Small fabrication shops keep asking us for a welding robot that arrives complete. They weld frames, boxes and short tubes on tables 800 mm high. I'd like a six-axis arc welding robot arm that carries its own wire, feeder and torch. We'd build 1,500 a year, at no more than €10,000 each, without the control cabinet and the welding source. We buy those two, and they stand beside it.

It has to hold 10 kg on the tool flange, with the centre of mass up to 80 mm in front of it, and reach 1,454 mm from its upright axis to the wrist centre. With the torch pointing straight down at the table, I still want 1,250 mm. It should swing through at least 300°. The big joints should do 150°/s, the wrist 200°/s, and the torch 600°/s about the flange's axis so that it gets round corners with the arc lit. The wire tip must come back to within 0.2 mm. The torch works inside boxes and goes a full turn round a tube, and its cable mustn't catch on clamps.

The torch is a bought 350 A air-cooled one (60 % duty) with a 35° neck. Its wire tip stands about 400 mm from the flange, and its cable coupling is 43 mm across. Wire is 1.2 mm on 15 kg S300 spools to EN ISO 544, 300 across and 103 wide. The foot may take up 800 mm square of floor, and nothing may weigh over 250 kg in one lift, because that's what the customers' shop cranes manage. Motors, gears and plugs need IP54 against dust and spatter. After a three-week shutdown it must still know its position, and no routine service job may force the customer to teach it again.

---

**What the table and the load ask for**

With the wire upright over the work, the 35° neck puts the wrist centre about 480 mm above the table, at 1,280 mm. I split the reach into 170 mm from the upright axis J1 to the shoulder J2, 615 mm of lower arm, and 640 mm of forearm set 200 mm above the elbow J3. Stretched, that gives 170 + 615 + √(640² + 200²) = 1,455.5 mm.

The shoulder is 435 mm above the robot's foot. Bolted straight to the floor, the arm would reach only 170 + √(1,285² − 845²) = 1,138 mm at the table, which is too short. A 500 mm pedestal raises this to 1,408 mm. It is a separate weldment, so robot and stand are lifted one at a time. The column is 250 mm square tube with an 8 mm wall, on a 680 mm floor plate with four M16 anchors 580 mm apart.

**Where the wire and feeder ride**

The hardest static case is J2 with the arm level. From estimated masses, the moments are load 145, wrist 52, forearm 141, elbow 180, feeder 26 and lower arm 74, together 618 N m.

A full spool at the elbow would add 15.7 kg × 9.81 × 0.615 m = 95 N m and overload J2's 660 N m. The spool therefore rides on the turntable, and a free conduit takes the wire up. The 4 kg feeder sits behind the elbow, which keeps the torch cable to about 0.75 m. On the turntable it would need a cable across J2 and J3 as well.

**A clear way for the torch cable**

A cable outside the forearm would catch on clamps and wind round the wrist as the torch circles a tube. I run it through the middle: a 50 mm bore along the forearm's roll axis J4, an open fork, and a 44 mm bore in J6 that the 43 mm coupling just enters. A swivel keeps J6's turning off the cable.

This puts the wrist motors in the forearm, crosswise above the cable. J5 has a belt in the right beam and a strain-wave reducer. J6 has a belt in the left beam, a bevel pair on the J5 line, and a 12-tooth pinion on a 78-tooth hollow shaft. A J6 motor on the wrist itself would be simpler, but its leads would have to cross J5's 235° of travel next to the arc. The price of the gear train is backlash: about 4.8 arcmin, or 0.13 mm at a wire tip 93 mm off the axis. An eccentric pin and a shim set the gears at assembly.

**Six drives against their loads**

| Axis | Motor | Ratio | Speed | Rated torque | Static need |
|---|---|---|---|---|---|
| J1 | 2 kW | 105.8 | 169°/s | 490 N m | none |
| J2 | 2 kW | 101 | 169°/s | 660 N m | 618 N m |
| J3 | 1.2 kW | 107.7 | 169°/s | 245 N m | about 210 N m |
| J4 | 400 W | 83.3 | 301°/s | 43 N m | about 26 N m |
| J5 | 100 W | 120 | 220°/s | 26 N m | 22 N m |
| J6 | 100 W | 39 | 743°/s | 11 N m | none with a centred load |

J5's need is 98 N × 0.196 m for the load plus about 2.4 N m for the wrist. J1 carries no weight moment. With about 106 kg m² stretched out, the motor's rotor included, it reaches full speed in 106 × 2.95 / 490 = 0.64 s.

The 1.2 kW motor at J2 would give 4 N m × 101 = 404 N m before losses, which is too little. A spring balancer could make up the rest, but it adds a spring, pivots and service. The cost aim settles it: no balancer, and the same 2 kW motor on J1 and J2.

J1 to J3 use cycloidal reducers whose own angular-contact bearings carry the arm. At J4 a 90 × 130 crossed roller bearing takes the forearm's tilt.

**Iron below, aluminium above**

Base, turntable and lower arm are ductile iron. The lower arm weighs about 25 kg with the reducer parts screwed to it, but costs J2 only 74 N m. From the elbow on, the castings are A356. The forearm holds roughly 10 kg of aluminium; in iron it would be some 16 kg heavier and add about 170 N m at J2, which the drive does not have.

At 1,500 a year, the big hollow bodies are sand castings with cores and 3 mm of stock on machined faces. Permanent moulds of that size would cost too much. The belt cover, side covers and wrist head are open shapes that need no sand core, so they are gravity die-cast. Both reducer seats of the lower arm are milled in one clamping, which keeps J2 and J3 parallel.

Under J1 the base has a 12 mm deck on ten ribs and a ring rib, each 40 mm deep. Shafts and bearing parts are turned. The J1 pinion and J6's hollow gear are cut from tempered steel, hobbed last on ground seats and then nitrided, which spares gear grinding. Brackets and flat lids are laser-cut sheet.

**Stops that can be replaced**

J1's stop is an S355 blade, 28 × 25 mm at its root, hanging through the turntable floor. It meets a lug in the base 1.5° past the travel. It bends at 345 MPa × 4,900 mm³ / 82 mm = 21 kN, so a crash at full speed, ½ × 106 × 2.95² = 460 J, is spent in about 9°. Two M12 screws release it from above. J2 and J3 run onto polyurethane buffers 1.4° past their travel; after a crash, buffer and screw are changed. J4 to J6 are limited by the controller alone.

**Wires that twist and bend**

The leads from the cabinet and the welding source end at a plate on the back of the base. Motor harness and welding lead rise through J1 and stand free for 400 mm, so 167° of turn twists them 418° a metre. The harness then runs inside the middle of the lower arm, and the welding lead is clamped outside it. At J4 the wrist motors' wires lie in three loose turns round the drive ring, which leaves the central bore to the torch cable.

Four 16 mm² cores carry the welding current to the feeder: 350 A × √0.6 = 271 A, or 4.2 A/mm². The torch cable's nine 6 mm² cores carry 5.0 A/mm².

The motors have brakes and battery-backed absolute encoders. At 1 mA each, the six would empty a 5.2 Ah pack in 867 hours, or 36 days. With the weekend before it the three-week shutdown takes up to 24, so a pack that is over a third used would fall short, and every night switched off drains it too. I therefore specify encoders that draw at most 0.1 mA each from the battery: the pack then lasts 5.2 Ah / 0.6 mA = 8,667 hours off. It is changed every half-year, and a spare socket takes the new pack before the old one comes out.

**Assembly and service**

The robot is built from the base upward on a stand that leaves its underside open. The J4 cartridge, J5 input, J6 pinion and J6 output are bench-built groups. Harnesses are threaded before the last covers close. Three slings then lift the robot, with the spool off, from two eyes in the cable bracket and an eyebolt on the shoulder. It goes down on two dowels and four M16 screws. Notches and pin holes give each axis its zero. The wrist motors slide on slotted plates to tension their belts, behind covers held by ten screws each.

**Check against the brief**

- Reach 1,454 mm: met, 1,455 mm. At the table, 1,250 mm: met, 1,408 mm.
- 10 kg, 80 mm out: not shown. On estimated masses J2 holds 660 N m against 618 at standstill, only 6 % in hand, and the cables on the arm, which aren't in the sum, take part of that. The castings and cables must be weighed and the sum redone, and the J2 motor's heating over a real welding cycle is to be tested.
- Swing 300°: met, 334°. Full turn of the torch: met, 420°.
- Inside boxes: not shown. The buyer must name the smallest opening, and the torch and the 124 mm wide wrist head be checked against it.
- Speeds 150, 200 and 600°/s: met, 169, 220 and 743°/s.
- Return within 0.2 mm: to be tested. J6's backlash alone can use 0.13 mm. Before release, the lost motion of the other five axes at the tip must be added to it.
- Cable clear of clamps: missed. The forearm is open underneath, and halfway along it the cable lies about level with the beams' lower edges. At the ends of J5's travel it also bows out of the open fork. The wire conduit behind the arm hangs free. Before release, a smooth cover must close the forearm's underside. Laid flat on the beams it would rub the cable, so it has to belly out below them, and its depth and its seats on the beams must be worked out. The bowed cable needs a guard that leaves the wrist its full swing. Its shape follows from how far the cable bows, which must be measured at both ends of J5's travel, and the guard is to be tested there. The weight of both parts comes out of J2's 6 %. The conduit's sweep must be worked out too, and a hanger added that keeps it off the clamps.
- 350 A at 60 %: cable heating to be tested.
- S300 spool, 300 × 103 mm: met, the tapered guard is 308 mm wide inside at the spool's inner flange, its tightest place, and the hub holds 103 mm up to its nut.
- Foot within 800 mm: met, 680 mm.
- 250 kg a lift: met on estimate. The bare arm was budgeted at 170 kg and is heading for about 186 kg; with feeder and torch the lift is near 200 kg.
- IP54: to be tested. Motors, gear rooms, belt rooms and plugs are sealed; the cable ways are open and drained.
- Three-week shutdown and service without re-teaching: met for the shutdown. Even a half-year spent wholly switched off leaves the pack 8,667 − 4,380 = 4,287 hours, and the shutdown with its weekend takes up to 576. Met for the battery change. After a belt change the axis is zeroed again on its notch or pin. J5's pin sits 51 mm from its axis and the wire tip up to 527 mm, so 0.02 mm of play moves the tip 0.2 mm. The gauges' fits must be worked out; whether the taught points then still fit, also after a change of torch, is to be tested.
- €10,000: not costed. Castings, bought parts and labour must be priced before release. The missing balancer, shared motors, sand castings and unground gears serve it.

Other weak spots: small voids are possible in the base, lower arm, elbow housing and side covers, so the first castings are X-rayed. The large castings are deburred by hand. The model still lacks the forearm's underside cover, the guard for the bowed cable and the conduit's hanger.

design.py (build123d, millimetres) builds the pieces and their assembly, and ends with product, the parts list, where each made piece names the folder of its shop programs. Part 1 of 5:

FILE: design.py
"""Six-axis hollow-wrist arc welding robot: 10 kg payload, 1454 mm reach, on its pedestal with spool, feeder and torch."""
import math
from bisect import bisect
from collections import defaultdict, namedtuple
from functools import cache
from itertools import accumulate

from build123d import *


# Each link has a frame of its own on its axis: X forward, Y to the robot's left, Z up, with all axes at zero.
# ---- Axes
PEDESTAL_H = 500
J2_X, J2_Z = 170, 435
ARM_L = 615
J4_Z = 200
FOREARM_L = 640
FLANGE_X = 116
POSE = dict(J1=3, J2=11, J3=31, J4=-7, J5=43, J6=-160)
RANGE = dict(J1=(-167, 167), J2=(-90, 155), J3=(-150, 80), J4=(-190, 190), J5=(-105, 130), J6=(-210, 210))
SPEED = dict(J1=169, J2=169, J3=169, J4=301, J5=220, J6=743)

# ---- Shop sizes
STOCK = 3  # on cast faces that are machined
DRAFT = 2
LEAD = 0.5  # lead-in chamfer
EDGE_BREAK = 0.4  # on cut edges that a hand meets
# On castings too large to tumble, the edges where machined faces run out into the skin are broken by hand before painting
CLOSE_PLAY, PLAY, WIDE_PLAY = 0.02, 0.04, 0.1  # off the diameter of a spigot: h7 on motors and reducers, and slip fits in a bored or a milled seat
PITCH = {3: 0.5, 4: 0.7, 5: 0.8, 6: 1, 8: 1.25, 10: 1.5, 12: 1.75, 14: 1.5, 16: 2, 20: 1.5}  # ISO 261
CLEAR = {3: 3.4, 4: 4.5, 5: 5.5, 6: 6.6, 8: 9, 10: 11, 12: 13.5, 16: 18}  # ISO 273
CAP_HEAD = {3: (5.5, 2.5), 4: (7, 3), 5: (8.5, 4), 6: (10, 5), 8: (13, 6), 10: (16, 8), 12: (18, 10), 16: (24, 14)}  # ISO 4762: head, key
WASHER = {5: (5.3, 10, 1), 8: (8.4, 16, 1.6)}  # ISO 7089: bore, outside, thickness
KEYS = {8: (3, 1.8, 1.4), 14: (5, 3, 2.3), 19: (6, 3.5, 2.8), 22: (6, 3.5, 2.8)}  # DIN 6885 keys as servo shafts have them: width, depth in the shaft and in the hub
NOTCH_W, NOTCH_H = 4, 2  # at an axis's zero, a gauge blade lies in a notch of each link, or a gauge pin in a hole of each
SHIM_T, SEAL_GRIP = 0.5, 0.2  # shims are chosen at assembly; a lip seal is so much larger than its seat
PLUG, PLUG_L = 14, 10  # DIN 906
DRILL_POINT, PATCH_R = 140, 10
BEND_K = 0.43

# ---- Pedestal
FLOOR_W, FLOOR_T, ANCHOR_PITCH = 680, 15, 580
COLUMN_W, COLUMN_WALL, COLUMN_R = 250, 8, 20
TOP_W, TOP_T = 400, 24  # faced from 25 after welding
COLUMN_H = PEDESTAL_H - FLOOR_T - TOP_T
GUSSET_W, GUSSET_H, GUSSET_T = 190, 260, 10

# ---- Base
FOOT_W, FOOT_T, FOOT_R, FOOT_BOLTS = 350, 22, 30, 290
BASE_D, BASE_H, BASE_WALL, BASE_PARTING = 334, 140, 9, 8
BOX_X, BOX_W, BOX_NECK, BOX_TOP = -345, 276, 236, 128
DECK_Z, J1_Z = 44, 58  # underside and reducer face of the deck
DECK_TOP, RIB_T, RIB_FOOT, RING_RIB_D, RIB_ANGLES, CABLE_WAY_W = 56, 11, 4, 160, (20, 60, 100, 140), 92  # deep ribs carry the arm's moment from the reducer to the wall
PLATE_W, PLATE_H, PLATE_R, PLATE_T, PLATE_Z = 262, 112, 6, 5, 68
GASKET_T, GASKET_HOLE, GASKET_GAP, BOX_MOUTH = 1.5, *WASHER[5][1:], (226, 80, 10)  # washers in its holes stop the foam at a third of squeeze
PLATE_SCREWS = [(u, v) for u in (-122, 12, 122) for v in (-48, 48)]
SLEEVE_D, SLEEVE_BORE, SLEEVE_PCD, SLEEVE_SEAT = 55, 50, 72, 88
# J1's stop is a tapered blade that hangs from the bowl's floor and meets a lug in the base. It bends at 21 kN, takes a crash at full speed (460 J) in 9 degrees,
# and is seen and changed from above
J1_STOP_R, J1_STOP_AT, J1_STOP_TRAVEL, J1_LUG_TOP = 134, 250, 168.5, 104
BLADE_T, BLADE_ROOT, BLADE_TIP, BLADE_FOOT, BLADE_BAR, BLADE_SCREWS = 25, 28, 14, 84, (116, 32), (-46, 46)
BUFFER_WALL, BUFFER_L = 4, 20
STOP_SCREW, ARM_BUFFER_D, ARM_BUFFER_L, STOP_BOSS_D = 16, 48, 28, 44  # at J2 and J3; after a crash, buffer and screw are changed

# ---- Turntable: rows are z, rear, front, right, left, fullness
BOWL = [(143, -166, 166, -166, 166, 2.0), (190, -173, 183, -170, 178, 2.1), (280, -180, 228, -172, 188, 2.25), (360, -182, 257, -173, 190, 2.25), (440, -183, 268, -174, 191, 2.25)]
BOWL_WALL, BOWL_FLOOR, BOWL_RIM = 8, 152, 273
RING_D, RING_RIGHT, RING_LEFT = 206, -42, 28
UPRIGHT_X, UPRIGHT_T = 50, 14
J1_HUB_D, J1_CEILING, J1_HUB_TOP, J1_PAD_Z = 228, 146, 168, 176
SPOOL_PAD_Y = 193
RIGHT_PAD_Y, RIGHT_PAD_Z, RIGHT_PAD_W, RIGHT_PAD_H = -174, 176, 84, 30
SPOOL_SCREWS = [(x, z) for x in (-55, 55) for z in (190, 250)]
J2_LUG_W, J2_LUG_H, J2_PIN_R = 40, 36, 115
EYEBOLT_EYE_D, EYEBOLT_SINK = 54, 15  # over the eye of a DIN 580 M12, and the depth of its seat
J2_STOP_R, J2_STOPS = 125, (177, -112)  # buffers, in degrees from upright, met 1.4 degrees past the range

# ---- Lower arm: rows are z, outer face, inner face, half width, fullness
ARM = [(-100, -124, -76, 100, 6), (10, -124, -76, 100, 6), (70, -131, -78, 88, 6), (140, -146, -88, 74, 5.5), (210, -160, -102, 67, 5), (290, -169, -112, 64, 5),
       (450, -171, -115, 63, 5), (540, -170, -113, 68, 5.5), (605, -168, -112, 74, 6), (ARM_L + 74, -168, -112, 74, 6)]
ARM_WALL = 7
ARM_WINDOWS, WINDOW_W = ((135, 230), (380, 478)), 40
Hub = namedtuple("Hub", "z seat outer d opening")
SHOULDER_HUB, ELBOW_HUB = Hub(0, -72, -130, 152, 128), Hub(ARM_L, -108, -174, 114, 90)
COVER_T = 2

# ---- Elbow: rows of the neck are z, rear, front, right, left, fullness
NECK = [(-58, -30, 44, -72, -30, 3), (0, -66, 108, -75, -27, 4), (70, -50, 172, -76, 2, 4), (130, 28, 216, -70, 40, 4), (185, 102, 222, -56, 56, 4)]
NECK_MID, ELBOW_WALL = -40, 7
DRUM_D, DRUM_RIGHT, DRUM_LEFT = 150, -80, -22
BARREL_D, BARREL_X = 166, 228
CASE_RIM, CASE_FLOOR, CASE_FRONT, CASE_COVER, GUIDE_SEAT = 66, 88, 100, 22, 20
CASE = [(0, 0, 72), (150, -23, 27), (150, 23, 27)]  # belt case: circles y, z, radius about the J4 line
CASE_SCREWS = [(-66, 0), (-20, 63), (-20, -63), (75, 54), (75, -54), (165, 38), (165, -38)]
JUNCTION_X, JUNCTION_Z, JUNCTION_W, JUNCTION_H, JUNCTION_Y = 168, 216, 112, 124, -148
J3_STOP_R, J3_LUG_R, J3_LUG_H = 92, (79, 96), 24
J3_LUGS = (6.5, 32), (78, 103.5)  # from and to, in degrees up from forward; the arm's buffer meets them 1.4 degrees past the range
J3_PIN = (-46, -70)
SHELF_Z, SHELF_T = 95, 5
SHELF_SCREWS = [(x, y) for x in (-52, -18) for y in (-64, -40)]

# ---- J4 cartridge, along the J4 line
J4_BORE, J4_HOLLOW = 50, 55
J4_HOUSING_D, J4_HOUSING_X, J4_FLANGE_T, J4_FLANGE_PCD = 140, 136, 10, 153
J4_BEARING_X, J4_SHOULDERS, ROOT_X = 220, (98, 118), 250
ROOT_PCD, ROOT_PILOT, ROOT_DOWEL_R = 70, 60, 45
J4_PULLEY_X, GUIDE_PCD = 61, 63
# The wrist's harness lies in three loose turns round the drive ring's waist, which wind in and out as J4 turns; the bore is the torch cable's alone
COIL_INLET, COIL_BUSH_D, COIL_BUSH_L, COIL_TURNS, COIL_R, COIL_PITCH = (158, 44), 16, 36, 3, 42, 10  # the inlet: along the line, and above it
COIL_OUTLET_R, COIL_OUTLET_D, ROOT_BUSH_D, ROOT_BUSH_L, WRIST_BUNDLE_D = 37.5, 10, 12, 14, 9

# ---- Forearm: the side outline runs round circles x, z, radius (hollow where negative)
FOREARM = [(284, -42, 22), (432, -186, -178), (FOREARM_L, 0, 58), (462, -124, 240), (318, 88, 28), (302, 36, 40)]
FORK_IN, FORK_WEB, FORK_RIM, FORK_OUT = 65, 72, 86, 106
FORK_ROOT, FORK_BLEND, RIM_W, COLLAR_D, ROOT_T = 478, 4, 12, 162, 16
COVER_SCREWS, WRIST_MOTOR_Z, PULLEY_Y = 10, 72, 88
COVER_SINK_D, COVER_SEAT, COVER_BOSS_D = 8, 8, 16  # a boss inside keeps a wall of 4 and more behind each screw's scallop
SEAT_PILOT, SEAT_D, SEAT_PCD = 63, 79, 71  # size 17 strain-wave unit
J5_FACE_Y, J5_OUT_PCD = -46, 27
MOTOR_PLATE_T = 4

# ---- Wrist
CHEEK_IN, CHEEK_OUT, CHEEK_R = 23, 63, 45
HEAD_W, HEAD_R, HEAD_BACK, HEAD_SPLIT, HEAD_FRONT, HEAD_SCREWS = 124, 26, 50, 72, 104, 88
J6_BORE, J6_GEAR_X, J6_SHAFT_PCD = 44, 60, 52
FLANGE_D, FLANGE_T, TOOL_PCD, TOOL_PILOT = 76, 10, 62, 70
J6_CAP_D, J6_CAP_T, J6_CAP_PCD, J5_PIN_R = 102, 8, 90, 51

# ---- Gears and belts: teeth of driver and follower
J1_MODULE, J1_TEETH, J1_GEAR_Z = 2, (24, 78), 130
J6_MODULE, J6_TEETH, J6_SHIFT, BEVEL_TEETH = 1, (12, 78), 0.3, (16, 24)
J1_MOTOR_Y, J6_PINION_Y = J1_MODULE * sum(J1_TEETH) / 2, J6_MODULE * sum(J6_TEETH) / 2
# With no gear grinder, J1's pinion and J6's hollow wheel are of steel tempered to 30 HRC, hobbed last on their ground seats and nitrided, so that no quench moves their teeth.
# J6's small pinion is hardened, which moves it 0.01, and its journals are then ground true to its teeth
J1_BACKLASH, J6_BACKLASH, BEVEL_BACKLASH = 0.08, 0.04, 0.03  # of each pair: 0.1 arcmin at J1, and 3.5 and 1.3 at the tool flange
BeltType = namedtuple("BeltType", "pitch width back drop groove_r groove_depth tip_r flare")
HTD_5M, HTD_3M = BeltType(5, 10, 1.5, 0.57, 1.55, 2.2, 0.48, 0.05), BeltType(3, 9, 1.2, 0.38, 0.9, 1.3, 0.28, 0.05)  # ISO 13050 H5M and H3M
Belt = namedtuple("Belt", "driver follower length type")
J4_BELT, J5_BELT, J6_BELT = Belt(36, 60, 490, HTD_5M), Belt(20, 24, 710, HTD_5M), Belt(20, 80, 615, HTD_3M)

# ---- Bought units
Motor = namedtuple("Motor", "size pcd screw pilot pilot_h shaft shaft_l flange stator brake length")
MOTOR_130 = Motor(130, 145, 8, 110, 5, 22, 45, 12, 88, 118, 146)
MOTOR_110 = Motor(110, 130, 8, 95, 5, 19, 40, 12, 85, 115, 143)
MOTOR_60 = Motor(60, 70, 4, 50, 3, 14, 30, 8, 72, 106, 134)
MOTOR_40 = Motor(40, 46, 3, 30, 2.5, 8, 25, 6, 58, 86, 108)
Cycloid = namedtuple("Cycloid", "d pcd screws screw under seat pilot length carrier out_pcd out_screw recess bore ratio")
J1_RV = Cycloid(222, 204, 8, 8, 25, 43, 182, 68, 150, 118, 10, 93, 67, 32.54)
J2_RV = Cycloid(189, 174, 16, 8, 12, 30, 158, 74, 132, 104, 10, 70, 38, 101)
J3_RV = Cycloid(133, 123, 16, 5, 12, 28, 112, 62, 92, 70, 8, 48, 34, 107.66)
OUT_SCREWS, PILOT_L = 9, 12
# A spigot centres each carrier and a diamond pin clocks it. The pin's lands lie along the bolt circle, so that its hole may stray 0.1 toward or from the axis
DIAMOND_SHANK, DIAMOND_LAND, DIAMOND_WAIST, DIAMOND_PLAY = 8, 1, 4.6, 0.04
DIAMOND_GRIP = 0.01  # the m6 shank in its reamed hole
END_SCREW = {8: 3, 14: 5, 19: 6, 22: 6}  # thread in the end of a shaft
StrainWave = namedtuple("StrainWave", "d pcd flange body pilot length face out_pcd recess in_d in_pcd bore")
J4_UNIT = StrainWave(113, 102, 28, 94, 88, 62.5, 2.5, 72, 62, 68, 61.5, 55.1)  # flat, large-bore size 32 unit
J4_RATIO, J5_RATIO = 50, 100
B688, B698, B608, B6806, B71812, B6813, RB9016 = (8, 16, 5), (8, 19, 6), (8, 22, 7), (30, 42, 7), (60, 78, 10), (65, 85, 10), (90, 130, 16)  # bore, outside, width

# ---- Welding gear
SPOOL_X, SPOOL_Y, SPOOL_Z = -192, 219, 350
SPOOL_D, SPOOL_W, SPOOL_BORE, SPOOL_PIN_R = 300, 103, 50.5, 44.5  # EN ISO 544 spool S300, with its smallest bore and its driving hole
SPOOL_CORE, COIL_D = 200, 270
GUARD_D, GUARD_H, GUARD_T = 322, 120, 1.2
GUARD_HOLE, CUSHION_T, CUSHION_GAP = 24, 2.5, 2  # the spindle stands on a steel spacer, and rubber holds the guard
SPOOL_BRACKET_T, GUIDE_X, GUIDE_Y, GUIDE_Z = 6, -290, 292, 552
FEEDER_X, FEEDER_Z, FEEDER_D = -135, 188, 160
FEEDER_SCREWS = [(x, y) for x in (-185, -95) for y in (-30, 22)]
ADAPTER_T, POST_L, POST_R, CLAMP_T, TORCH_D = 11, 66, 30, 26, 36
SWIVEL_EAR_Z, SWIVEL_EAR_T = 47, 3  # the ear of the torch's swivel is screwed to the back of the wrist
NECK_X, NECK_STRAIGHT, NECK_R, NECK_ANGLE, NECK_END, NOZZLE_L = 205, 40, 80, 35, 45, 80


# ======== Sculpted bodies ========
def rib(x, y0, y1, z0, z1, n, mid, slope, side):
    """The outline across X at x: y0 to y1 wide at height mid, z0 to z1 high. n: 2 an ellipse, 3 full, 6 nearly square; (above, below) if they differ. Both halves lean in from mid by slope, the draft."""
    y, half, edges = (y0 + y1) / 2, (y1 - y0) / 2, []
    for high, power in zip((z1 - mid, z0 - mid), n if isinstance(n, tuple) else (n, n)):
        if abs(high) < 1e-6:
            edges.append(Edge.make_line((x, y1, mid), (x, y0, mid)))
            continue
        lean = min(slope * abs(high), 0.6 * half)
        turns = [k * math.pi / 400 for k in range(401)]
        rise = [abs(math.sin(t)) ** (2 / power) if 0 < k < 400 else 0 for k, t in enumerate(turns)]
        fine = [Vector(x, y + (half - lean * r) * math.copysign(abs(math.cos(t)) ** (2 / power), math.cos(t)), mid + high * r) for t, r in zip(turns, rise)]
        run = [0, *accumulate((b - a).length for a, b in zip(fine, fine[1:]))]
        spots = [(bisect(run, s := run[-1] * k / 12) - 1, s) for k in range(1, 12)]
        points = [fine[0], *(fine[i] + (fine[i + 1] - fine[i]) * ((s - run[i]) / (run[i + 1] - run[i])) for i, s in spots), fine[-1]]
        ways = [Vector(0, -lean, way * high).normalized() * (run[-1] / 12) for way in (1, -1)]
        edges.append(Edge.make_spline(points, ways, parameters=list(range(13)), scale=False))
    return Wire([edges[side < 0], Edge.make_line((x, y0, mid), (x, y1, mid))] if side else edges)


def rounded(s, depth, how):
    """Rows that close the end s over depth: a "dome", a barrel about "y" or "z" (which narrows at its tip, for draft), or "flat" with an edge of that radius."""
    x, y0, y1, z0, z1, n, mid = s
    y, out = (y0 + y1) / 2, []
    for f in (0.12, 0.2, 0.3, 0.4, 0.5, 0.6, 0.7, 0.8, 0.87, 0.93, 0.97, 0.99, 1):
        fy, fz = {"dome": (f, f), "y": (1, f), "z": (f, 1 - (1 - f) ** 4 * 1.3), "flat": (1, 1)}[how]
        edge = abs(depth) * (1 - f) * (how == "flat")
        out.append((x + depth * (1 - math.sqrt(1 - f * f)), y + (y0 - y) * fy + edge, y + (y1 - y) * fy - edge, mid + (z0 - mid) * fz + edge, mid + (z1 - mid) * fz - edge, n, mid))
    return out


def even(rows):
    """Rows at even steps, on curves that pass through the given ones and never overshoot them: a loft through uneven sections bulges."""
    flat = [(*r[:5], *(r[5] if isinstance(r[5], tuple) else (r[5], r[5])), r[6]) for r in rows]
    steps = [math.hypot(b[0] - a[0], max(abs(v - u) for u, v in zip(a[1:5], b[1:5]))) for a, b in zip(flat, flat[1:])]
    rates = [[(v - u) / h for u, v in zip(a, b)] for a, b, h in zip(flat, flat[1:], steps)]
    slopes = [rates[0], *([2 * p * q / (p + q) if p * q > 0 else 0 for p, q in zip(a, b)] for a, b in zip(rates, rates[1:])), rates[-1]]
    out, count = [], min(max(round(sum(steps) / 15), 20), 40)
    for i in range(count):
        s, k = i * sum(steps) / (count - 1), 0
        while k < len(steps) - 1 and s > steps[k]:
            s, k = s - steps[k], k + 1
        t, h = s / steps[k], steps[k]
        r = [(1 + 2 * t) * (1 - t) ** 2 * a + t * (1 - t) ** 2 * h * p + t * t * (3 - 2 * t) * b + t * t * (t - 1) * h * q for a, b, p, q in zip(flat[k], flat[k + 1], slopes[k], slopes[k + 1])]
        out.append((*r[:5], (r[5], r[6]), r[7]))
    return out


def laid(rows, wall, start, end, past):
    rows = [(*r[:5], r[5] if len(r) > 5 else 2.5, r[6] if len(r) > 6 else (r[3] + r[4]) / 2) for r in rows]
    if wall:
        slope = lambda k, i: (rows[min(k + 1, len(rows) - 1)][i] - rows[max(k - 1, 0)][i]) / (rows[min(k + 1, len(rows) - 1)][0] - rows[max(k - 1, 0)][0])
        rows = [(r[0], *(r[i] + wall * math.hypot(1, slope(k, i)) * (1 if i % 2 else -1) for i in range(1, 5)), *r[5:]) for k, r in enumerate(rows)]
    for way, how in ((1, start), (-1, end)):
        first, rest = (rows[0], rows[1:]) if way > 0 else (rows[-1], rows[-2::-1])
        first = (first[0] + way * (wall if how else -past * bool(wall)), *first[1:])
        rows = ((rounded(first, way * max(how[0] - wall, 1), how[1]) if how else [first]) + rest)[::way]
    return even(rows)


def body(rows, wall=0.0, start=None, end=None, side=0, past=1.0, draft=1.5, at=Plane.XY):
    """A smooth solid along X through rows (x, y0, y1, z0, z1, n, mid); n and mid may be left off; mid = z0 (a flat bottom) is for solid bodies with square or dome ends only.
    start, end: (depth, "dome", "y", "z" or "flat") closes that end inside the first or last x, round or with an edge radius, and the next row lies further in than depth; None cuts it square and leaves it open.
    With wall: the room inside, which runs past an open end. side: 1 or -1 gives only what lies above or below mid; a room then reaches 1 past it, so that a half shell is the one less the other. at: where X, Y and Z lie."""
    rows = [(*r[:6], r[6] - side * bool(wall)) for r in laid(rows, wall, start, end, past)]
    near = [(rows[max(k - 1, 0)], rows[min(k + 1, len(rows) - 1)]) for k in range(len(rows))]
    steep = [min(math.hypot(1, max(abs(b[1] - a[1]), abs(b[2] - a[2])) / (b[0] - a[0])), 4) for a, b in near]
    return Solid.make_loft([at * rib(*r, math.tan(math.radians(draft)) * s, side) for r, s in zip(rows, steep)])


# ======== Planes, patterns and outlines ========
WAYS = {"+X": (1, 0, 0), "-X": (-1, 0, 0), "+Y": (0, 1, 0), "-Y": (0, -1, 0), "+Z": (0, 0, 1), "-Z": (0, 0, -1)}
UPWARD = Plane((0, 0, 0), x_dir=(0, 0, 1), z_dir=(0, 1, 0))  # rows along Z, parted across Y
UPWARD_FLAT = Plane((0, 0, 0), x_dir=(0, 0, 1), z_dir=(-1, 0, 0))  # rows along Z, parted across X
CUT = Mode.SUBTRACT


def facing(way, x=0, y=0, z=0):
    """The plane through a point that looks along an axis."""
    return Plane((x, y, z), x_dir=(0, 1, 0) if "X" in way else (1, 0, 0), z_dir=WAYS[way])


def polar(r, angle):
    return r * math.cos(math.radians(angle)), r * math.sin(math.radians(angle))


def ring(pcd, count, start=None):
    """Points of a bolt circle, half a step off the first axis unless a start is given."""
    return [polar(pcd / 2, (180 / count if start is None else start) + 360 * k / count) for k in range(count)]


def corners(w, h):
    return [(-w / 2, -h / 2), (w / 2, -h / 2), (w / 2, h / 2), (-w / 2, h / 2)]


def outline(points):
    """A face through corners (u, v) or (u, v, radius)."""
    turns = []
    for before, here, after in zip(points[-1:] + points[:-1], points, points[1:] + points[:1]):
        p = Vector(*here[:2])
        a, b = (Vector(*before[:2]) - p).normalized(), (Vector(*after[:2]) - p).normalized()
        if len(here) == 2:
            turns.append([p])
            continue
        half = math.acos(a.dot(b)) / 2
        turns.append([p + a * (here[2] / math.tan(half)), p + (a + b).normalized() * (here[2] / math.sin(half) - here[2]), p + b * (here[2] / math.tan(half))])
    return joined(turns)


def joined(turns):
    """A face round sharp corners (one point) and arcs (three points), with straight lines between them."""
    edges = []
    for turn, following in zip(turns, turns[1:] + turns[:1]):
        if len(turn) == 3:
            edges.append(Edge.make_three_point_arc(*turn))
        if (Vector(turn[-1]) - Vector(following[0])).length > 1e-6:
            edges.append(Edge.make_line(turn[-1], following[0]))
    return Face(Wire(edges))


def hull(circles, inset=0):
    """The face inside a band laid anticlockwise round circles (u, v, radius); a negative radius is a hollow."""
    circles = [(u, v, r - inset) for u, v, r in circles]
    normals = [math.degrees(math.atan2(b[1] - a[1], b[0] - a[0]) - math.acos((a[2] - b[2]) / math.dist(a[:2], b[:2]))) for a, b in zip(circles, circles[1:] + circles[:1])]
    turns = []
    for (u, v, r), come, go in zip(circles, normals[-1:] + normals[:-1], normals):
        swept = (go - come) % 360 if r > 0 else -((come - go) % 360)
        turns.append([Vector(u, v) + Vector(*polar(r, come + swept * part)) for part in (0, 0.5, 1)])
    return joined(turns)


def oblong(w, h, r=0, u=0, v=0):
    return outline([(u + a, v + b, r) if r else (u + a, v + b) for a, b in corners(w, h)])


def disc(d, u=0, v=0):
    return Face(Wire.make_circle(d / 2, Plane((u, v, 0))))


def sector(radii, angles):
    inner, outer = ([polar(r, a) for a in (angles[0], sum(angles) / 2, angles[1])] for r in radii)
    return joined([outer, inner[::-1]])


def hexagon(across_flats):
    return outline(ring(across_flats / math.cos(math.radians(30)), 6, 0))


def pad(sketch, plane, height, taper=0, both=False, mode=Mode.ADD):
    """Extrudes a sketch from a plane along its normal."""
    if sketch.faces()[0].normal_at().Z < 0:
        sketch = -sketch
    return extrude(plane * sketch, amount=height, taper=taper, both=both, mode=mode)


def half_section(profile):
    """Points (radius, z) of a profile of (diameter, z); a third number is a chamfer on that corner."""
    points, out = [Vector(p[0] / 2, p[1]) for p in profile], []
    for k, corner in enumerate(profile):
        near = (points[k - 1], points[(k + 1) % len(points)]) if len(corner) == 3 else ()
        out += [points[k] + (q - points[k]).normalized() * corner[2] for q in near] or [points[k]]
    return [(p.X, p.Y) for p in out]


def turned(profile, plane=Plane.XY, mode=Mode.ADD):
    """Revolves a chamfered profile about the plane's normal."""
    return revolve(plane.location * (Plane.XZ * outline(half_section(profile))), Axis(plane.origin, plane.z_dir), mode=mode)


def domed(profile, plane=Plane.XY, mode=Mode.ADD):
    """Revolves a profile of (diameter, z) whose third numbers are radii."""
    return revolve(plane.location * (Plane.XZ * outline([(p[0] / 2, *p[1:]) for p in profile])), Axis(plane.origin, plane.z_dir), mode=mode)


def tube(outside, bore, z0, z1, plane=Plane.XY, mode=Mode.ADD):
    return turned([(bore, z0), (outside, z0), (outside, z1), (bore, z1)], plane, mode)


Teeth = namedtuple("Teeth", "module count tip shift backlash flank", defaults=(0, 0.1, 20))


def spur(module, count, backlash, shift=0):
    """A wheel that is thinned by half of its pair's backlash."""
    return Teeth(module, count, module * (count + 2 + 2 * shift), shift, backlash / 2)


def pulley_tip(belt, count):
    return round(count * belt.type.pitch / math.pi - 2 * belt.type.drop, 2)


def pulley_width(belt):
    return belt.type.width + 2


def half_tooth(t, r):
    """Half the angle that an involute tooth takes up at a radius."""
    flank = math.radians(t.flank)
    here = math.acos(min(t.module * t.count / 2 * math.cos(flank) / r, 1))
    thickness = t.module * (math.pi / 2 + 2 * t.shift * math.tan(flank)) - t.backlash
    return math.degrees(thickness / (t.module * t.count) + math.tan(flank) - flank - math.tan(here) + here)


def toothed(t):
    """The outline of an involute wheel with a tooth on its first axis."""
    root, tip = t.module * (t.count / 2 - 1.25 + t.shift), t.tip / 2
    low = max(root, t.module * t.count / 2 * math.cos(math.radians(t.flank)))
    radii, step, turns = (low, 0.6 * low + 0.4 * tip, tip), 360 / t.count, []
    for k in range(t.count):
        rise, fall = ([polar(r, k * step + side * half_tooth(t, r)) for r in radii] for side in (-1, 1))
        gap = [polar(root, k * step + a) for a in (half_tooth(t, low), step / 2, step - half_tooth(t, low))]
        turns += [rise, [rise[-1], polar(tip, k * step), fall[-1]], fall[::-1], gap]
    return joined(turns)


def cut_teeth(t, z0, z1):
    pad(Face(disc(t.tip + 2).outer_wire(), [toothed(t._replace(tip=t.tip + 0.1)).outer_wire()]), Plane.XY.offset(z0), z1 - z0, mode=CUT)


# ======== Machined features; each plane looks at the cutter ========
Land = namedtuple("Land", "plane w h")  # an outermost face, milled right across
Patch = namedtuple("Patch", "plane w h rise")  # a sunken oblong face, with the end mill's corners
Spot = namedtuple("Spot", "plane d points rise spigot", defaults=([(0, 0)], STOCK + 1, 0))  # round faces; a spigot may stay in the middle
Bore = namedtuple("Bore", "plane d depth lead points", defaults=(LEAD, [(0, 0)]))  # a seat below the plane
Back = namedtuple("Back", "plane d bore width")  # a groove or a face behind a wall, cut through the bore
Mouth = namedtuple("Mouth", "plane d lead", defaults=(LEAD,))  # the lead-in of a seat that is bored from its other end
Rim = namedtuple("Rim", "plane outline depth root", defaults=(None,))  # both edges round a plate are broken, but for the side at root, where a bend begins
Slot = namedtuple("Slot", "plane points w depth")  # with round ends about its two points
Holes = namedtuple("Holes", "plane points d depth kind point", defaults=("through", DRILL_POINT))  # through, blind, tap, tap through, ream or ream through
Groove = namedtuple("Groove", "seat z d width")  # turned into a shaft or a bore


def drilled(h):
    """Diameter and full depth of the drill for a hole."""
    if "tap" in h.kind:
        return round(h.d - PITCH[h.d] + 0.01, 1), h.depth + 3 * PITCH[h.d]
    return (h.d - 0.2, h.depth + 1) if "ream" in h.kind else (h.d, h.depth)


@cache
def cutter(*profile):
    with BuildPart() as tool:
        turned(list(profile))
    return tool.part.solid()


def machine(features):
    """Takes the machined features out of the piece that is being built."""
    for f in features:
        if isinstance(f, Land):
            pad(oblong(f.w, f.h), f.plane, 2 * STOCK, mode=CUT)
            continue
        if isinstance(f, Patch):
            pad(oblong(f.w, f.h, PATCH_R), f.plane, f.rise, mode=CUT)
            continue
        if isinstance(f, Back):
            tube(f.d, 0, -f.width, 0, f.plane, CUT)
            continue
        if isinstance(f, Mouth):
            turned([(0, -f.lead), (f.d, -f.lead), (f.d + 2 * f.lead, 0), (0, 0)], f.plane, CUT)
            continue
        if isinstance(f, Slot):
            pad(hull([(*p, f.w / 2) for p in f.points]), f.plane, -f.depth, mode=CUT)
            continue
        if isinstance(f, Spot):
            shape = [(f.spigot, 0), (f.d, 0), (f.d, f.rise)] + ([(0, f.rise), (0, STOCK), (f.spigot, STOCK, LEAD)] if f.spigot else [(0, f.rise)])
        elif isinstance(f, Bore):
            shape = [(0, -f.depth), (f.d, -f.depth)] + ([(f.d, -f.lead), (f.d + 2 * f.lead, 0)] if f.lead else [(f.d, 0)]) + [(0, 0)]
        elif "through" in f.kind:
            shape = [(0, -f.depth), (f.d, -f.depth), (f.d, 0), (0, 0)]
        else:
            d, depth = drilled(f)
            step = [(d, -f.depth), (f.d, -f.depth)] if d < f.d else []
            shape = [(0, -depth - d / 2 / math.tan(math.radians(f.point / 2))), (d, -depth), *step, (f.d, 0), (0, 0)]
        add([f.plane.location * Pos(*p) * cutter(*shape) for p in f.points], mode=CUT)


def notch(plane, r, angle, depth):
    """A zero notch in a rim of radius r."""
    return Slot(plane, [polar(r + out, angle) for out in (NOTCH_W, NOTCH_W / 2 - NOTCH_H)], NOTCH_W, depth)


def keyway(bore, z0, z1):
    width, reach = KEYS[bore][0], bore / 2 + KEYS[bore][2]
    pad(oblong(reach, width, 0, reach / 2), Plane.XY.offset(z0), z1 - z0, mode=CUT)


def key_outline(shaft, length):
    width = KEYS[shaft][0]
    return hull([(0, side * (length - width) / 2, width / 2) for side in (-1, 1)])


def belt_centres(belt):
    """The distance between the pulleys at which a belt is taut."""
    small, large = (n * belt.type.pitch / math.pi / 2 for n in belt[:2])
    free = belt.length - math.pi * (small + large)
    return round((free + math.sqrt(free ** 2 - 8 * (large - small) ** 2)) / 4, 1)


J4_MOTOR_Y = belt_centres(J4_BELT)
J5_MOTOR_X, J6_MOTOR_X = (FOREARM_L - math.sqrt(belt_centres(b) ** 2 - WRIST_MOTOR_Z ** 2) for b in (J5_BELT, J6_BELT))


def case_seat(rv, plane, face_d):
    """Face, pilot and thread ring for the case of a cycloidal reducer; the pilot is bored to H7."""
    return [Spot(plane, face_d), Bore(plane, rv.pilot, PILOT_L + 1, 1), Holes(plane, ring(rv.pcd, rv.screws), rv.screw, 2 * rv.screw + 1, "tap")]


def carrier_seat(rv, plane, face_d, wall):
    """Face, spigot, dowel and screw holes for the carrier of a cycloidal reducer."""
    return [Spot(plane, face_d, rise=2 * STOCK + 1, spigot=rv.recess - CLOSE_PLAY), Holes(plane, ring(rv.out_pcd, OUT_SCREWS, 0), CLEAR[rv.out_screw], wall + STOCK),
            Holes(plane, [(-rv.out_pcd / 2, 0)], 6, DIAMOND_SHANK, "ream")]


def motor_seat(m, plane, behind=None):
    """behind: the floor of a reducer's room, from which the pilot is bored in one setting with the reducer's."""
    pilot = [Bore(behind, m.pilot, round((plane.origin - behind.origin).length) + STOCK + 1, 0), Mouth(plane, m.pilot)] if behind else [Bore(plane, m.pilot, m.pilot_h + 1)]
    return [Patch(plane, m.size + 5, m.size + 5, STOCK + 1), *pilot, Holes(plane, ring(m.pcd, 4), m.screw, 15, "tap")]


# ======== Base ========
# Where walls, ribs and bosses of the castings meet, most corners are drawn without their fillets
TERMINAL_FACE = facing("-X", BOX_X, 0, PLATE_Z)
FOOT_DOWELS, BOX_TIES, BOX_ROOM = [(158, 112), (158, -112)], [(-205, 26), (-205, -26)], 102
BOX_FLOOR = PLATE_Z - BOX_ROOM / 2
J1_NOTCH_R = 164.5
EARTH_FACE = facing("+Z", -114, -159, FOOT_T - 2)
# J1's old grease leaves under the carrier, through a gallery in a rib, at a plug on the right
GALLERY_AT, GALLERY_Z, GREASE_WAY_D = -RIB_ANGLES[2], 46, 8
GALLERY_MOUTH = Plane((*polar(BASE_D / 2, GALLERY_AT), GALLERY_Z), z_dir=(*polar(1, GALLERY_AT), 0))
GALLERY_L = (BASE_D - J1_RV.out_pcd) / 2
GALLERY = [Holes(GALLERY_MOUTH, [(0, 0)], PLUG - PITCH[PLUG], GALLERY_L, "blind", 118), Holes(GALLERY_MOUTH, [(0, 0)], PLUG, PLUG_L + 4, "tap")]


def j1_lug_outline():
    """Its flanks lie flat on the buffer at both ends of J1's travel."""
    flank = [Vector(r, -BLADE_TIP / 2 - BUFFER_WALL).rotate(Axis.Z, 180 - J1_STOP_TRAVEL) for r in (J1_STOP_R - 15, BASE_D / 2 - BASE_WALL)]
    half = [(flank[0].X, flank[0].Y, 3), (flank[1].X, flank[1].Y)]
    return Rot(0, 0, J1_STOP_AT - 180) * outline([(u, -v, *r) for u, v, *r in half] + half[::-1])


@cache
def base_casting():
    inside = BASE_D - 2 * BASE_WALL
    with BuildPart() as part:
        foot = oblong(FOOT_W, FOOT_W, FOOT_R)
        pad(foot, facing("+Z", z=BASE_PARTING), FOOT_T - BASE_PARTING, DRAFT)
        fillet(part.edges().group_by(Axis.Z)[-1], 4)
        pad(foot, facing("-Z", z=BASE_PARTING), BASE_PARTING + STOCK, DRAFT)
        with BuildPart() as box:  # connector box
            half = [(BOX_X - STOCK - 2, -BOX_W / 2, 9), (BOX_X + 50, -BOX_W / 2, 9), (BOX_X + 62, -BOX_NECK / 2, 12), (-100, -BOX_NECK / 2, 9)]
            pad(outline(half + [(x, -y, r) for x, y, r in reversed(half)]), facing("+Z", z=BASE_PARTING), BOX_TOP - BASE_PARTING, 1.2)
            fillet(box.edges().group_by(Axis.Z)[-1], 5)
        domed([(0, 10), (BASE_D + 7, 10), (BASE_D + 7, FOOT_T - 1), (BASE_D, FOOT_T + 4, 8), (BASE_D - 5, BASE_H + STOCK), (0, BASE_H + STOCK)])
        # rooms above and below the deck
        domed([(0, J1_Z + 2 * STOCK), (98, J1_Z + 2 * STOCK), (100, J1_Z + STOCK), (148, J1_Z + STOCK), (158, DECK_TOP, 4), (inside - 10, DECK_TOP, 6), (inside - 4, BASE_H + 5), (0, BASE_H + 5)], mode=CUT)
        domed([(0, -5), (inside, -5), (inside - 4, DECK_Z, 6), (RING_RIB_D, DECK_Z), (RING_RIB_D - 1, DECK_Z - STOCK), (0, DECK_Z - STOCK)], mode=CUT)
        with BuildPart(mode=CUT):  # room in the box, open to the cable way under the deck
            pad(oblong(BOX_NECK - 20, BOX_ROOM, 10), facing("+X", BOX_X + 16, 0, PLATE_Z), 235)
            pad(oblong(BOX_W - 22, BOX_ROOM, 10), facing("+X", BOX_X + 16, 0, PLATE_Z), 27)
            tube(BASE_D - 3, 0, DECK_Z - 2, BASE_H, mode=CUT)
            pad(oblong(*BOX_MOUTH), facing("+X", BOX_X - 10, 0, PLATE_Z), 30)
        tube(SLEEVE_D - 2 * STOCK, 0, 0, BASE_H, mode=CUT)
        with BuildPart():  # ring rib and radial ribs under the deck, and one on each side of the cable way
            blade = [(RIB_T / 2, RIB_FOOT, 3), (RIB_T / 2 + 1.5, DECK_Z, 4), (RIB_T / 2 + 6, DECK_Z + 0.5)]
            section = blade + [(-u, *rest) for u, *rest in reversed(blade)]
            domed([(RING_RIB_D + 2 * u, *rest) for u, *rest in section])
            for side in (-1, 1):
                for angle in RIB_ANGLES:
                    pad(outline(section), Plane(Rot(0, 0, side * angle) * facing("+X", SLEEVE_SEAT / 2).location), (inside - SLEEVE_SEAT) / 2 + 3)
            turned([(0, 0), (SLEEVE_SEAT + 32, 0), (SLEEVE_SEAT + 2, DECK_Z + 1), (0, DECK_Z + 1)], mode=CUT)
            pad(oblong(CABLE_WAY_W + RIB_T, 2 * BASE_H), facing("-X"), BASE_D, mode=CUT)
            for side in (-1, 1):
                pad(outline(section), facing("+X", -inside / 2, side * (CABLE_WAY_W + RIB_T) / 2), 99)
        domed([(0, -GALLERY_L - 10), (24, -GALLERY_L - 10, 9), (24, -4), (0, -4)], GALLERY_MOUTH)
        for height, taper in ((J1_LUG_TOP - BLADE_FOOT, DRAFT), (DECK_TOP - 2 - BLADE_FOOT, -DRAFT)):
            pad(j1_lug_outline(), facing("+Z", z=BLADE_FOOT), height, taper)
    return part.part


DRAINS = Holes(facing("+Z", z=DECK_TOP), [polar(125, angle) for angle in (40, 120, 240, 320)], 6.6, DECK_TOP - DECK_Z)
BASE_CUTS = [
    Land(facing("+Z", z=BASE_H), BASE_D, BASE_D),
    *carrier_seat(J1_RV, facing("+Z", z=J1_Z), 160, J1_Z - DECK_Z),
    Holes(facing("-Z"), corners(FOOT_BOLTS, FOOT_BOLTS), CLEAR[16], FOOT_T),
    Spot(facing("+Z", z=FOOT_T - 2), 34, corners(FOOT_BOLTS, FOOT_BOLTS)),
    notch(facing("+Z", z=BASE_H), J1_NOTCH_R, -90, 8),
    Spot(EARTH_FACE, 20), Holes(EARTH_FACE, [(0, 0)], 8, 12.5, "tap"),
    Holes(facing("+Z", z=J1_Z), [polar(J1_RV.out_pcd / 2, GALLERY_AT)], GREASE_WAY_D, J1_Z - GALLERY_Z, "blind"),
    Land(facing("-Z"), FOOT_W, FOOT_W), Holes(facing("-Z"), FOOT_DOWELS, 10, FOOT_T, "ream through"),
    Spot(facing("-Z", z=DECK_Z), SLEEVE_SEAT), Spot(facing("-Z", z=DECK_Z), 20, ring(J1_RV.out_pcd, OUT_SCREWS, 0)),
    Bore(facing("-Z", z=DECK_Z), SLEEVE_D, J1_Z + STOCK - DECK_Z + 1), Holes(facing("-Z", z=DECK_Z), ring(SLEEVE_PCD, 4), 4, 8, "tap"),
    Holes(facing("-Z", z=BASE_PARTING), BOX_TIES, 5, BOX_FLOOR - BASE_PARTING, "tap through"),
    Land(TERMINAL_FACE, BOX_W + 4, 130), Holes(TERMINAL_FACE, [(-u, v) for u, v in PLATE_SCREWS], 5, 11.5, "tap")]


def make_base():
    with BuildPart() as part:
        add(base_casting())
        machine([DRAINS, *BASE_CUTS, *GALLERY])
    return part.part


# ======== Turntable ========
J1_SEAT_Z = J1_Z + J1_RV.seat
J2_CASE_FACE, J2_MOTOR_FACE = facing("-Y", J2_X, RING_RIGHT, J2_Z), facing("+Y", J2_X, RING_LEFT, J2_Z)
J1_MOTOR_FACE = facing("+Z", 0, J1_MOTOR_Y, J1_PAD_Z)
J2_BUFFERS = [polar(J2_STOP_R, 90 - a) for a in J2_STOPS]
J2_POST = polar(165, 238)
BRACKET_FEET, BRACKET_SEAT = [(-122, y) for y in (-52, -19, 14)], Patch(facing("+Z", -122, -19, J1_PAD_Z), 36, 102, STOCK + 1)
J1_GREASE, J2_GREASE = (-45, -55), (-73, 0)  # each reducer's inlet is on the motor side and its outlet on the carrier side, so that new grease drives the old out
BLADE_SEAT = Plane(Rot(0, 0, J1_STOP_AT) * facing("+Z", J1_STOP_R, 0, J1_PAD_Z).location * Rot(0, 0, 90))
BLADE_HOLES = [(u, 0) for u in BLADE_SCREWS]
EYEBOLT_FACE = facing("+Z", J2_X, 12, J2_Z + RING_D / 2 + 10 - STOCK)
EYEBOLT_SEAT = Spot(EYEBOLT_FACE, EYEBOLT_EYE_D, rise=EYEBOLT_SINK)  # the collar lies flat, the eye turns clear of the zero pin's block, and that pin passes over the seat
EYEBOLT_THREAD = Holes(EYEBOLT_FACE, [(0, 0)], 12, 21, "tap")  # for a DIN 580 eyebolt


def bowl(wall=0):
    return body([(*row, 0) for row in BOWL], wall, draft=DRAFT, at=UPWARD)


def above_roof(drop, rear, left):
    """What lies over the domed shoulder on the right, under the arm."""
    with BuildPart() as part:
        domed([(0, BOWL_RIM - 2 - drop), (290, BOWL_RIM - 6 - drop, 110), (470 - drop, 150 - drop), (640, 150 - drop), (640, 470), (0, 470)])
        pad(oblong(700, 400, 0, rear + 350, left - 200), facing("+Z", z=160), 320, mode=Mode.INTERSECT)
    return part.part


@cache
def turntable_casting():
    across = facing("+X", -300)
    with BuildPart() as part:
        add(bowl())
        with BuildPart(mode=CUT):  # the bowl's room, less floor, upright and the roof under the arm
            add(bowl(BOWL_WALL))
            pad(oblong(600, 600), facing("-Z", z=BOWL_FLOOR), 50, mode=CUT)
            pad(outline([(UPRIGHT_X, RING_RIGHT - 1), (300, RING_RIGHT - 1), (300, RING_RIGHT + UPRIGHT_T), (UPRIGHT_X + 10, RING_RIGHT + UPRIGHT_T, 6), (UPRIGHT_X + 10, 12), (UPRIGHT_X, 12)]), facing("+Z", z=140), 320, mode=CUT)
            pad(outline([(UPRIGHT_X, 345), (UPRIGHT_X + 55, 460), (UPRIGHT_X, 460)]), facing("-Y", y=12), 50, mode=CUT)
            add(above_roof(10, UPRIGHT_X, RING_RIGHT + 2), mode=CUT)
        pad(outline([(RING_LEFT - 6, 470), (RING_LEFT - 4, 420, 40), (62, 372, 120), (172, BOWL_RIM, 70), (250, BOWL_RIM), (250, 470)]), across, 600, mode=CUT)  # rim, sweeping up to the ring
        add(above_roof(0, -300, RING_RIGHT), mode=CUT)
        pad(outline([(-70, 216), (-30, 226, 60), (45, BOWL_RIM + 3), (-70, BOWL_RIM + 3)]), across, 250, mode=CUT)
        pad(outline([(-250, BOWL_RIM + 1), (UPRIGHT_X - 1, BOWL_RIM + 1), (UPRIGHT_X - 1, 380), (UPRIGHT_X + 28, 470), (-250, 470)]), facing("-Y", y=250), 500, mode=CUT)
        length = RING_LEFT - RING_RIGHT
        domed([(0, STOCK), (RING_D - 4, STOCK), (RING_D, RING_RIGHT, 40), (RING_D - 3, -length - STOCK, 14), (0, -length - STOCK)], J2_CASE_FACE)
        pad(oblong(28, 30, 4, 0, RING_D / 2 + 6), J2_CASE_FACE.offset(RING_RIGHT), 38, DRAFT)  # block for the zero pin
        pad(oblong(26, 30, 3, 0, RING_D / 2 - 5), facing("+Y", J2_X, 0, J2_Z).rotated((0, 180, 0)), RING_LEFT - 2, 1)  # boss for the eyebolt
        for at, d, depth in (*((at, STOP_BOSS_D + 6, 46) for at in J2_BUFFERS), (J2_POST, 26, 26)):
            pad(disc(d, *at), J2_CASE_FACE.offset(-depth), depth + STOCK)
        pad(oblong(152, 98, 14, 0, -220), facing("+Y", y=148), SPOOL_PAD_Y + STOCK - 148, DRAFT)  # spool pad
        pad(oblong(RIGHT_PAD_W, RIGHT_PAD_H, 6, 0, RIGHT_PAD_Z), facing("-Y", y=RIGHT_PAD_Y + 14), 14, DRAFT)  # pad on the right
        pad(oblong(136, 136, 9), J1_MOTOR_FACE.offset(STOCK), 115, mode=CUT)
        # J1 gear case, motor pad, bracket pad and the collar round the stop's window
        domed([(0, J1_SEAT_Z - STOCK), (J1_HUB_D, J1_SEAT_Z - STOCK), (J1_HUB_D, J1_CEILING + 11, 4), (112, J1_CEILING + 11, 5), (100, J1_HUB_TOP + STOCK), (0, J1_HUB_TOP + STOCK)])
        pad(oblong(128, 128, 13), J1_MOTOR_FACE.offset(-26), 26 + STOCK)
        domed([(0, -68), (80, -68, 8), (80, -20), (0, -20)], J1_MOTOR_FACE)
        rise = J1_PAD_Z + STOCK - BOWL_FLOOR + 2
        pad(disc(24, *J1_GREASE), facing("+Z", z=J1_PAD_Z + STOCK), -rise)
        pad(oblong(BRACKET_SEAT.w - 6, BRACKET_SEAT.h - 6, PATCH_R), BRACKET_SEAT.plane.offset(STOCK), -rise)
        pad(sector((J1_HUB_D / 2 - 10, 163), (J1_STOP_AT - 27, J1_STOP_AT + 27)), facing("+Z", z=BOWL_FLOOR - 2), 16)
        for at in BLADE_HOLES:
            pad(disc(27, *at), BLADE_SEAT.offset(STOCK), -rise)
        pad(oblong(62, 38, 5), BLADE_SEAT, BOWL[0][0] - 1 - J1_PAD_Z, mode=CUT)
        # grease rooms
        domed([(0, 90), (J1_RV.pilot - 5, 90), (J1_RV.pilot - 5, J1_CEILING, 3), (104, J1_CEILING), (100, J1_CEILING - STOCK), (62, J1_CEILING - STOCK), (62, 190), (0, 190)], mode=CUT)
        domed([(0, -60), (62, -60, 4), (62, -12, 4), (MOTOR_130.pilot - 6, -12, 3), (MOTOR_130.pilot - 6, 5), (0, 5)], J1_MOTOR_FACE, CUT)
        domed([(0, 5), (J2_RV.pilot - 5, 5), (J2_RV.pilot - 5, -48, 3), (MOTOR_130.pilot - 6, -48), (MOTOR_130.pilot - 6, -length - 5), (0, -length - 5)], J2_CASE_FACE, CUT)
    return part.part

TURNTABLE_CUTS = [
    *case_seat(J1_RV, facing("-Z", z=J1_SEAT_Z), J1_HUB_D + 4), notch(facing("-Z", z=BOWL[0][0]), J1_NOTCH_R, 90, 7),
    Spot(facing("-Z", z=J1_CEILING - 1), 108, rise=STOCK), Bore(facing("-Z", z=J1_CEILING - 1), B6813[1], B6813[2] + 1), Bore(facing("-Z", z=J1_CEILING + B6813[2]), 79, 1, 0),
    Bore(facing("-Z", z=J1_CEILING + B6813[2] + 1), 70, J1_HUB_TOP + STOCK - J1_CEILING - B6813[2]),
    *motor_seat(MOTOR_130, J1_MOTOR_FACE),
    BRACKET_SEAT, Holes(facing("+Z", z=J1_PAD_Z), BRACKET_FEET, 10, 20, "tap"), Spot(BLADE_SEAT, 30, BLADE_HOLES), Holes(BLADE_SEAT, BLADE_HOLES, 12, 21, "tap"),
    Spot(facing("+Z", z=J1_PAD_Z), 28, [J1_GREASE]), Holes(facing("+Z", z=J1_PAD_Z), [J1_GREASE], 5, 32), Holes(facing("+Z", z=J1_PAD_Z), [J1_GREASE], 6, 9, "tap"), EYEBOLT_SEAT,
    *case_seat(J2_RV, J2_CASE_FACE, RING_D + 4), Spot(J2_CASE_FACE, ARM_BUFFER_D + 4, J2_BUFFERS), Spot(J2_CASE_FACE, 28, [J2_POST]),
    Holes(J2_CASE_FACE, J2_BUFFERS, STOP_SCREW, 32, "tap"), Holes(J2_CASE_FACE, [J2_POST], 8, 16, "tap"), Holes(J2_CASE_FACE.offset(-4), [(0, J2_PIN_R)], 6, 38, "ream through"),
    *motor_seat(MOTOR_130, J2_MOTOR_FACE, J2_CASE_FACE.offset(-48)), Spot(J2_MOTOR_FACE, 20, [J2_GREASE]), Holes(J2_MOTOR_FACE, [J2_GREASE], 5, 24), Holes(J2_MOTOR_FACE, [J2_GREASE], 6, 9, "tap"),
    Land(facing("+Y", 0, SPOOL_PAD_Y, 220), 156, 102), Holes(facing("+Y", y=SPOOL_PAD_Y), [(x, -z) for x, z in SPOOL_SCREWS], 8, 16, "tap")]


def make_turntable():
    with BuildPart() as part:
        add(turntable_casting())
        machine([*TURNTABLE_CUTS, EYEBOLT_THREAD])
    return part.part


# ======== Lower arm ========
HUB_WALL, HUB_DISH = 18, 9  # the grease outlet is in the middle of the dish, under the cover
J3_STOP_FACE = facing("+Y", 0, DRUM_RIGHT - 2 - ARM_BUFFER_L, ARM_L - J3_STOP_R)
ARM_TIES = [(0, -146, 108), (0, -174, 503)]  # pads for the harness
ARM_CLIPS = [(30, -174, 262), (-38, -174, 440)]  # pads for the welding lead
ARM_TOOLING = [Holes(facing("+Y", 0, y, z), [(-12, 0), (12, 0)], CLEAR[6], 16) for y, z in ((-97, 196), (-113, 458))]  # hold it while both seats are milled


def arm_body(wall=0):
    rows = [(z, outer, inner, -half, half, n, 0) for z, outer, inner, half, n in ARM]
    return body(rows, wall, start=(ARM[0][3], "y"), end=(ARM[-1][3], "y"), at=UPWARD_FLAT)


@cache
def arm_casting():
    with BuildPart() as part:
        add(arm_body())
        add(arm_body(ARM_WALL), mode=CUT)
        low, high = J2_STOP_R - J2_LUG_H / 2, J2_STOP_R + J2_LUG_H / 2
        pad(outline([(-86, low - 8), (-80, low - 8), (-76, low, 5), (-46, low, 4), (-46, high, 4), (-76, high, 12), (-98, high + 40), (-102, high + 40), (-94, low)]), facing("+X"), J2_LUG_W / 2, DRAFT, both=True)  # J2 stop lug
        pad(oblong(50, 10, 0, -114, J2_STOP_R), facing("+X"), 44, both=True)  # bulkhead behind it
        pad(disc(STOP_BOSS_D - 6), J3_STOP_FACE.offset(STOCK), -58)  # post of the J3 stop, from wall to wall
        for hub, rv in ((SHOULDER_HUB, J2_RV), (ELBOW_HUB, J3_RV)):
            turned([(0, -HUB_WALL - STOCK), (hub.opening, -HUB_WALL - STOCK), (hub.d, -10), (rv.carrier + 6, STOCK), (rv.recess + 7, STOCK), (rv.recess + 5, 2 * STOCK), (0, 2 * STOCK)], facing("+Y", 0, hub.seat, hub.z))
            turned([(0, -16), (hub.d + 4, -16), (hub.d, STOCK), (0, STOCK)], facing("-Y", 0, hub.outer, hub.z))
            tube(hub.opening, 0, -18, 10, facing("-Y", 0, hub.outer, hub.z), CUT)
            domed([(0, -HUB_WALL - 5), (rv.recess, -HUB_WALL - 5), (rv.recess - 10, -HUB_DISH, 4), (0, -HUB_DISH)], facing("+Y", 0, hub.seat, hub.z), CUT)
        for x, y, z in ARM_TIES + ARM_CLIPS:
            pad(disc(26), facing("-Y", x, y + 16, z), 16 + STOCK, 5)
        for z0, z1 in ARM_WINDOWS:
            pad(oblong(WINDOW_W, z1 - z0, WINDOW_W / 2 - 1, 0, (z0 + z1) / 2), facing("-Y", y=-130), 60, mode=CUT)
    return part.part


def hub_cuts(hub, rv, *pads):
    outer = facing("-Y", 0, hub.outer, hub.z)
    return [*carrier_seat(rv, facing("+Y", 0, hub.seat, hub.z), rv.carrier + 14, HUB_WALL), Spot(outer, hub.d + 4, rise=8),
            Spot(facing("-Y", 0, hub.seat - HUB_WALL, hub.z), 2 * rv.out_screw - 2 + 2 * (rv.out_screw < 10), ring(rv.out_pcd, OUT_SCREWS, 0)), Holes(outer, ring(hub.d - 12, 4), 4, 8, "tap"),
            Holes(facing("+Y", 0, hub.seat + STOCK, hub.z), [(0, 0)], PLUG, HUB_DISH + STOCK, "tap through"),
            *(cut for at in pads for cut in (Spot(facing("-Y", *at), 28), Holes(facing("-Y", *at), [(0, 0)], 5, 10, "tap")))]


ARM_CUTS = [
    *hub_cuts(SHOULDER_HUB, J2_RV, ARM_TIES[0], ARM_CLIPS[0]), *hub_cuts(ELBOW_HUB, J3_RV, ARM_TIES[1], ARM_CLIPS[1]),
    Spot(J3_STOP_FACE, ARM_BUFFER_D + 4), Holes(J3_STOP_FACE, [(0, 0)], STOP_SCREW, 32, "tap"),
    Holes(facing("+Y", 0, -46, J2_PIN_R), [(0, 0)], 6, 10, "ream"), Holes(facing("+Y", J3_PIN[0], -112, ARM_L + J3_PIN[1]), [(0, 0)], 6, 12, "ream through")]


def make_lower_arm():
    with BuildPart() as part:
        add(arm_casting())
        machine([*ARM_TOOLING, *ARM_CUTS])
    return part.part


# ======== Elbow ========
J3_CASE_FACE, J3_MOTOR_FACE = facing("-Y", y=DRUM_RIGHT), facing("+Y", y=DRUM_LEFT)
BARREL_FACE, CASE_FACE = facing("+X", BARREL_X, 0, J4_Z), facing("-X", CASE_RIM, 0, J4_Z)
J4_MOTOR_FACE = facing("-X", CASE_FLOOR, J4_MOTOR_Y, J4_Z)
JUNCTION_FACE = facing("-Y", JUNCTION_X, JUNCTION_Y, JUNCTION_Z)
JUNCTION_SCREWS = corners(JUNCTION_W - 21, JUNCTION_H - 21)
GLAND_FACE = facing("-Z", JUNCTION_X - 8, -116, JUNCTION_Z - JUNCTION_H / 2 - 3)  # the lid lies on liquid gasket, so that gland and bush shut the box
GLAND_THREAD = Holes(GLAND_FACE, [(0, 0)], 20, 10, "tap through")
CLIP_THREAD = Holes(facing("+Z", 140, -42, 281), [(0, 0)], 5, 9, "tap")  # for the user's hose clip
COIL_BUSH_FACE = facing("-Y", COIL_INLET[0], -74, J4_Z + COIL_INLET[1])
J4_PLATE_SLOTS, J4_WINDOW = [(-43, -22), (-43, 22)], (66, 63, 6)
J4_PLATE_SEAT = Patch(facing("-X", CASE_FLOOR, 111, J4_Z), 98, 73, STOCK + 1)
J3_POST, NECK_WAY, NECK_WAY_D, NECK_BOSS_Y = polar(135, 50), (140, 82), 38, 14
J3_GREASE = facing("-X", 2 - DRUM_D / 2, -48)


def neck_body(wall=0):
    return body([(*row, NECK_MID) for row in NECK], wall, draft=DRAFT, at=UPWARD)


@cache
def elbow_casting():
    line, length = facing("+X", 0, 0, J4_Z), DRUM_LEFT - DRUM_RIGHT
    with BuildPart() as part:
        add(neck_body())
        with BuildPart(mode=CUT):  # room in the neck
            add(neck_body(ELBOW_WALL))
            pad(outline([(-100, -100), (150, -100), (150, 10), (88, 10), (70, 80, 30), (20, 84), (20, 100), (40, 117), (72, 117), (72, 200), (-100, 200)]), facing("-Y", y=100), 200, mode=CUT)
        pad(oblong(100, 100, 2, CASE_RIM - STOCK - 50, 174), facing("-Y", y=100), 200, mode=CUT)  # step under the belt cover
        domed([(0, STOCK), (DRUM_D - 3, STOCK), (DRUM_D, -length - STOCK, 6), (0, -length - STOCK)], J3_CASE_FACE)
        pad(oblong(114, 114, 11), J3_MOTOR_FACE.offset(-24), 24 + STOCK)
        pad(oblong(62, 48, 8, -35, 52), facing("-Z", z=SHELF_Z + STOCK), 50)  # feeder pad
        pad(disc(26, *J3_POST), J3_CASE_FACE.offset(-24), 24 + STOCK)
        pad(disc(NECK_WAY_D + 20, *NECK_WAY), facing("-Y", y=NECK_BOSS_Y), 36, -DRAFT)  # boss of the motors' outlet
        for angles in J3_LUGS:
            pad(sector(J3_LUG_R, angles), facing("-Y", y=NECK_MID), NECK_MID - DRUM_RIGHT + J3_LUG_H)
        pad(hull([(*J3_PIN, 8), (-30, -46, 18)]), facing("-Y", y=NECK_MID), NECK_MID - DRUM_RIGHT - 1, DRAFT)  # ear for the zero pin
        domed([(0, CASE_FRONT - 4), (136, CASE_FRONT - 4), (159, 116, 20), (160, 158, 12), (BARREL_D + 6, 168, 12), (BARREL_D, BARREL_X + STOCK), (0, BARREL_X + STOCK)], line)
        pad(oblong(22, 20, 3, BARREL_X - 13), facing("+Z", z=J4_Z + 76), 17, 8)  # zero mark
        with BuildPart() as case:  # belt case
            pad(hull(CASE), line.offset(CASE_RIM - STOCK), CASE_FRONT - CASE_RIM + STOCK)
            fillet(case.edges().group_by(Axis.X)[-1], 6)
        pad(oblong(JUNCTION_W + 7, JUNCTION_H + 7, 24), facing("-Y", JUNCTION_X, -12, JUNCTION_Z), -JUNCTION_Y - 12 + STOCK, 1.5)
        pad(disc(32), GLAND_FACE, -6)
        with BuildPart(mode=CUT):  # room in the junction box
            pad(oblong(JUNCTION_W - 14, JUNCTION_H - 14, 28), facing("-Y", JUNCTION_X, -50, JUNCTION_Z), 110)
            tube(BARREL_D - 3, 0, 90, 240, line, CUT)
        # rooms of the barrel, belt case and J3 drum
        domed([(0, 60), (102, 60), (104, 97), (145, 117, 6), (146, 196, 6), (J4_HOUSING_D - 5, 204), (J4_HOUSING_D - 5, 240), (0, 240)], line, CUT)
        pad(hull(CASE, RIM_W), line.offset(60), CASE_FLOOR + 1 - 60, mode=CUT)
        pad(oblong(J4_PLATE_SEAT.w - 1, J4_PLATE_SEAT.h - 1, PATCH_R), J4_PLATE_SEAT.plane.offset(-2), 2 + STOCK)
        pad(oblong(*J4_WINDOW), J4_MOTOR_FACE.offset(-14), 20, mode=CUT)
        domed([(0, 5), (J3_RV.pilot - 5, 5), (J3_RV.pilot - 5, -37, 3), (MOTOR_110.pilot - 6, -37), (MOTOR_110.pilot - 6, -length - 5), (0, -length - 5)], J3_CASE_FACE, CUT)
        pad(disc(NECK_WAY_D, *NECK_WAY), facing("-Y", y=60), 160, mode=CUT)  # way for the wires of the J3 and J4 motors
        pad(oblong(122, 122, 15), J3_MOTOR_FACE.offset(STOCK), 60, -6, mode=CUT)
    return part.part
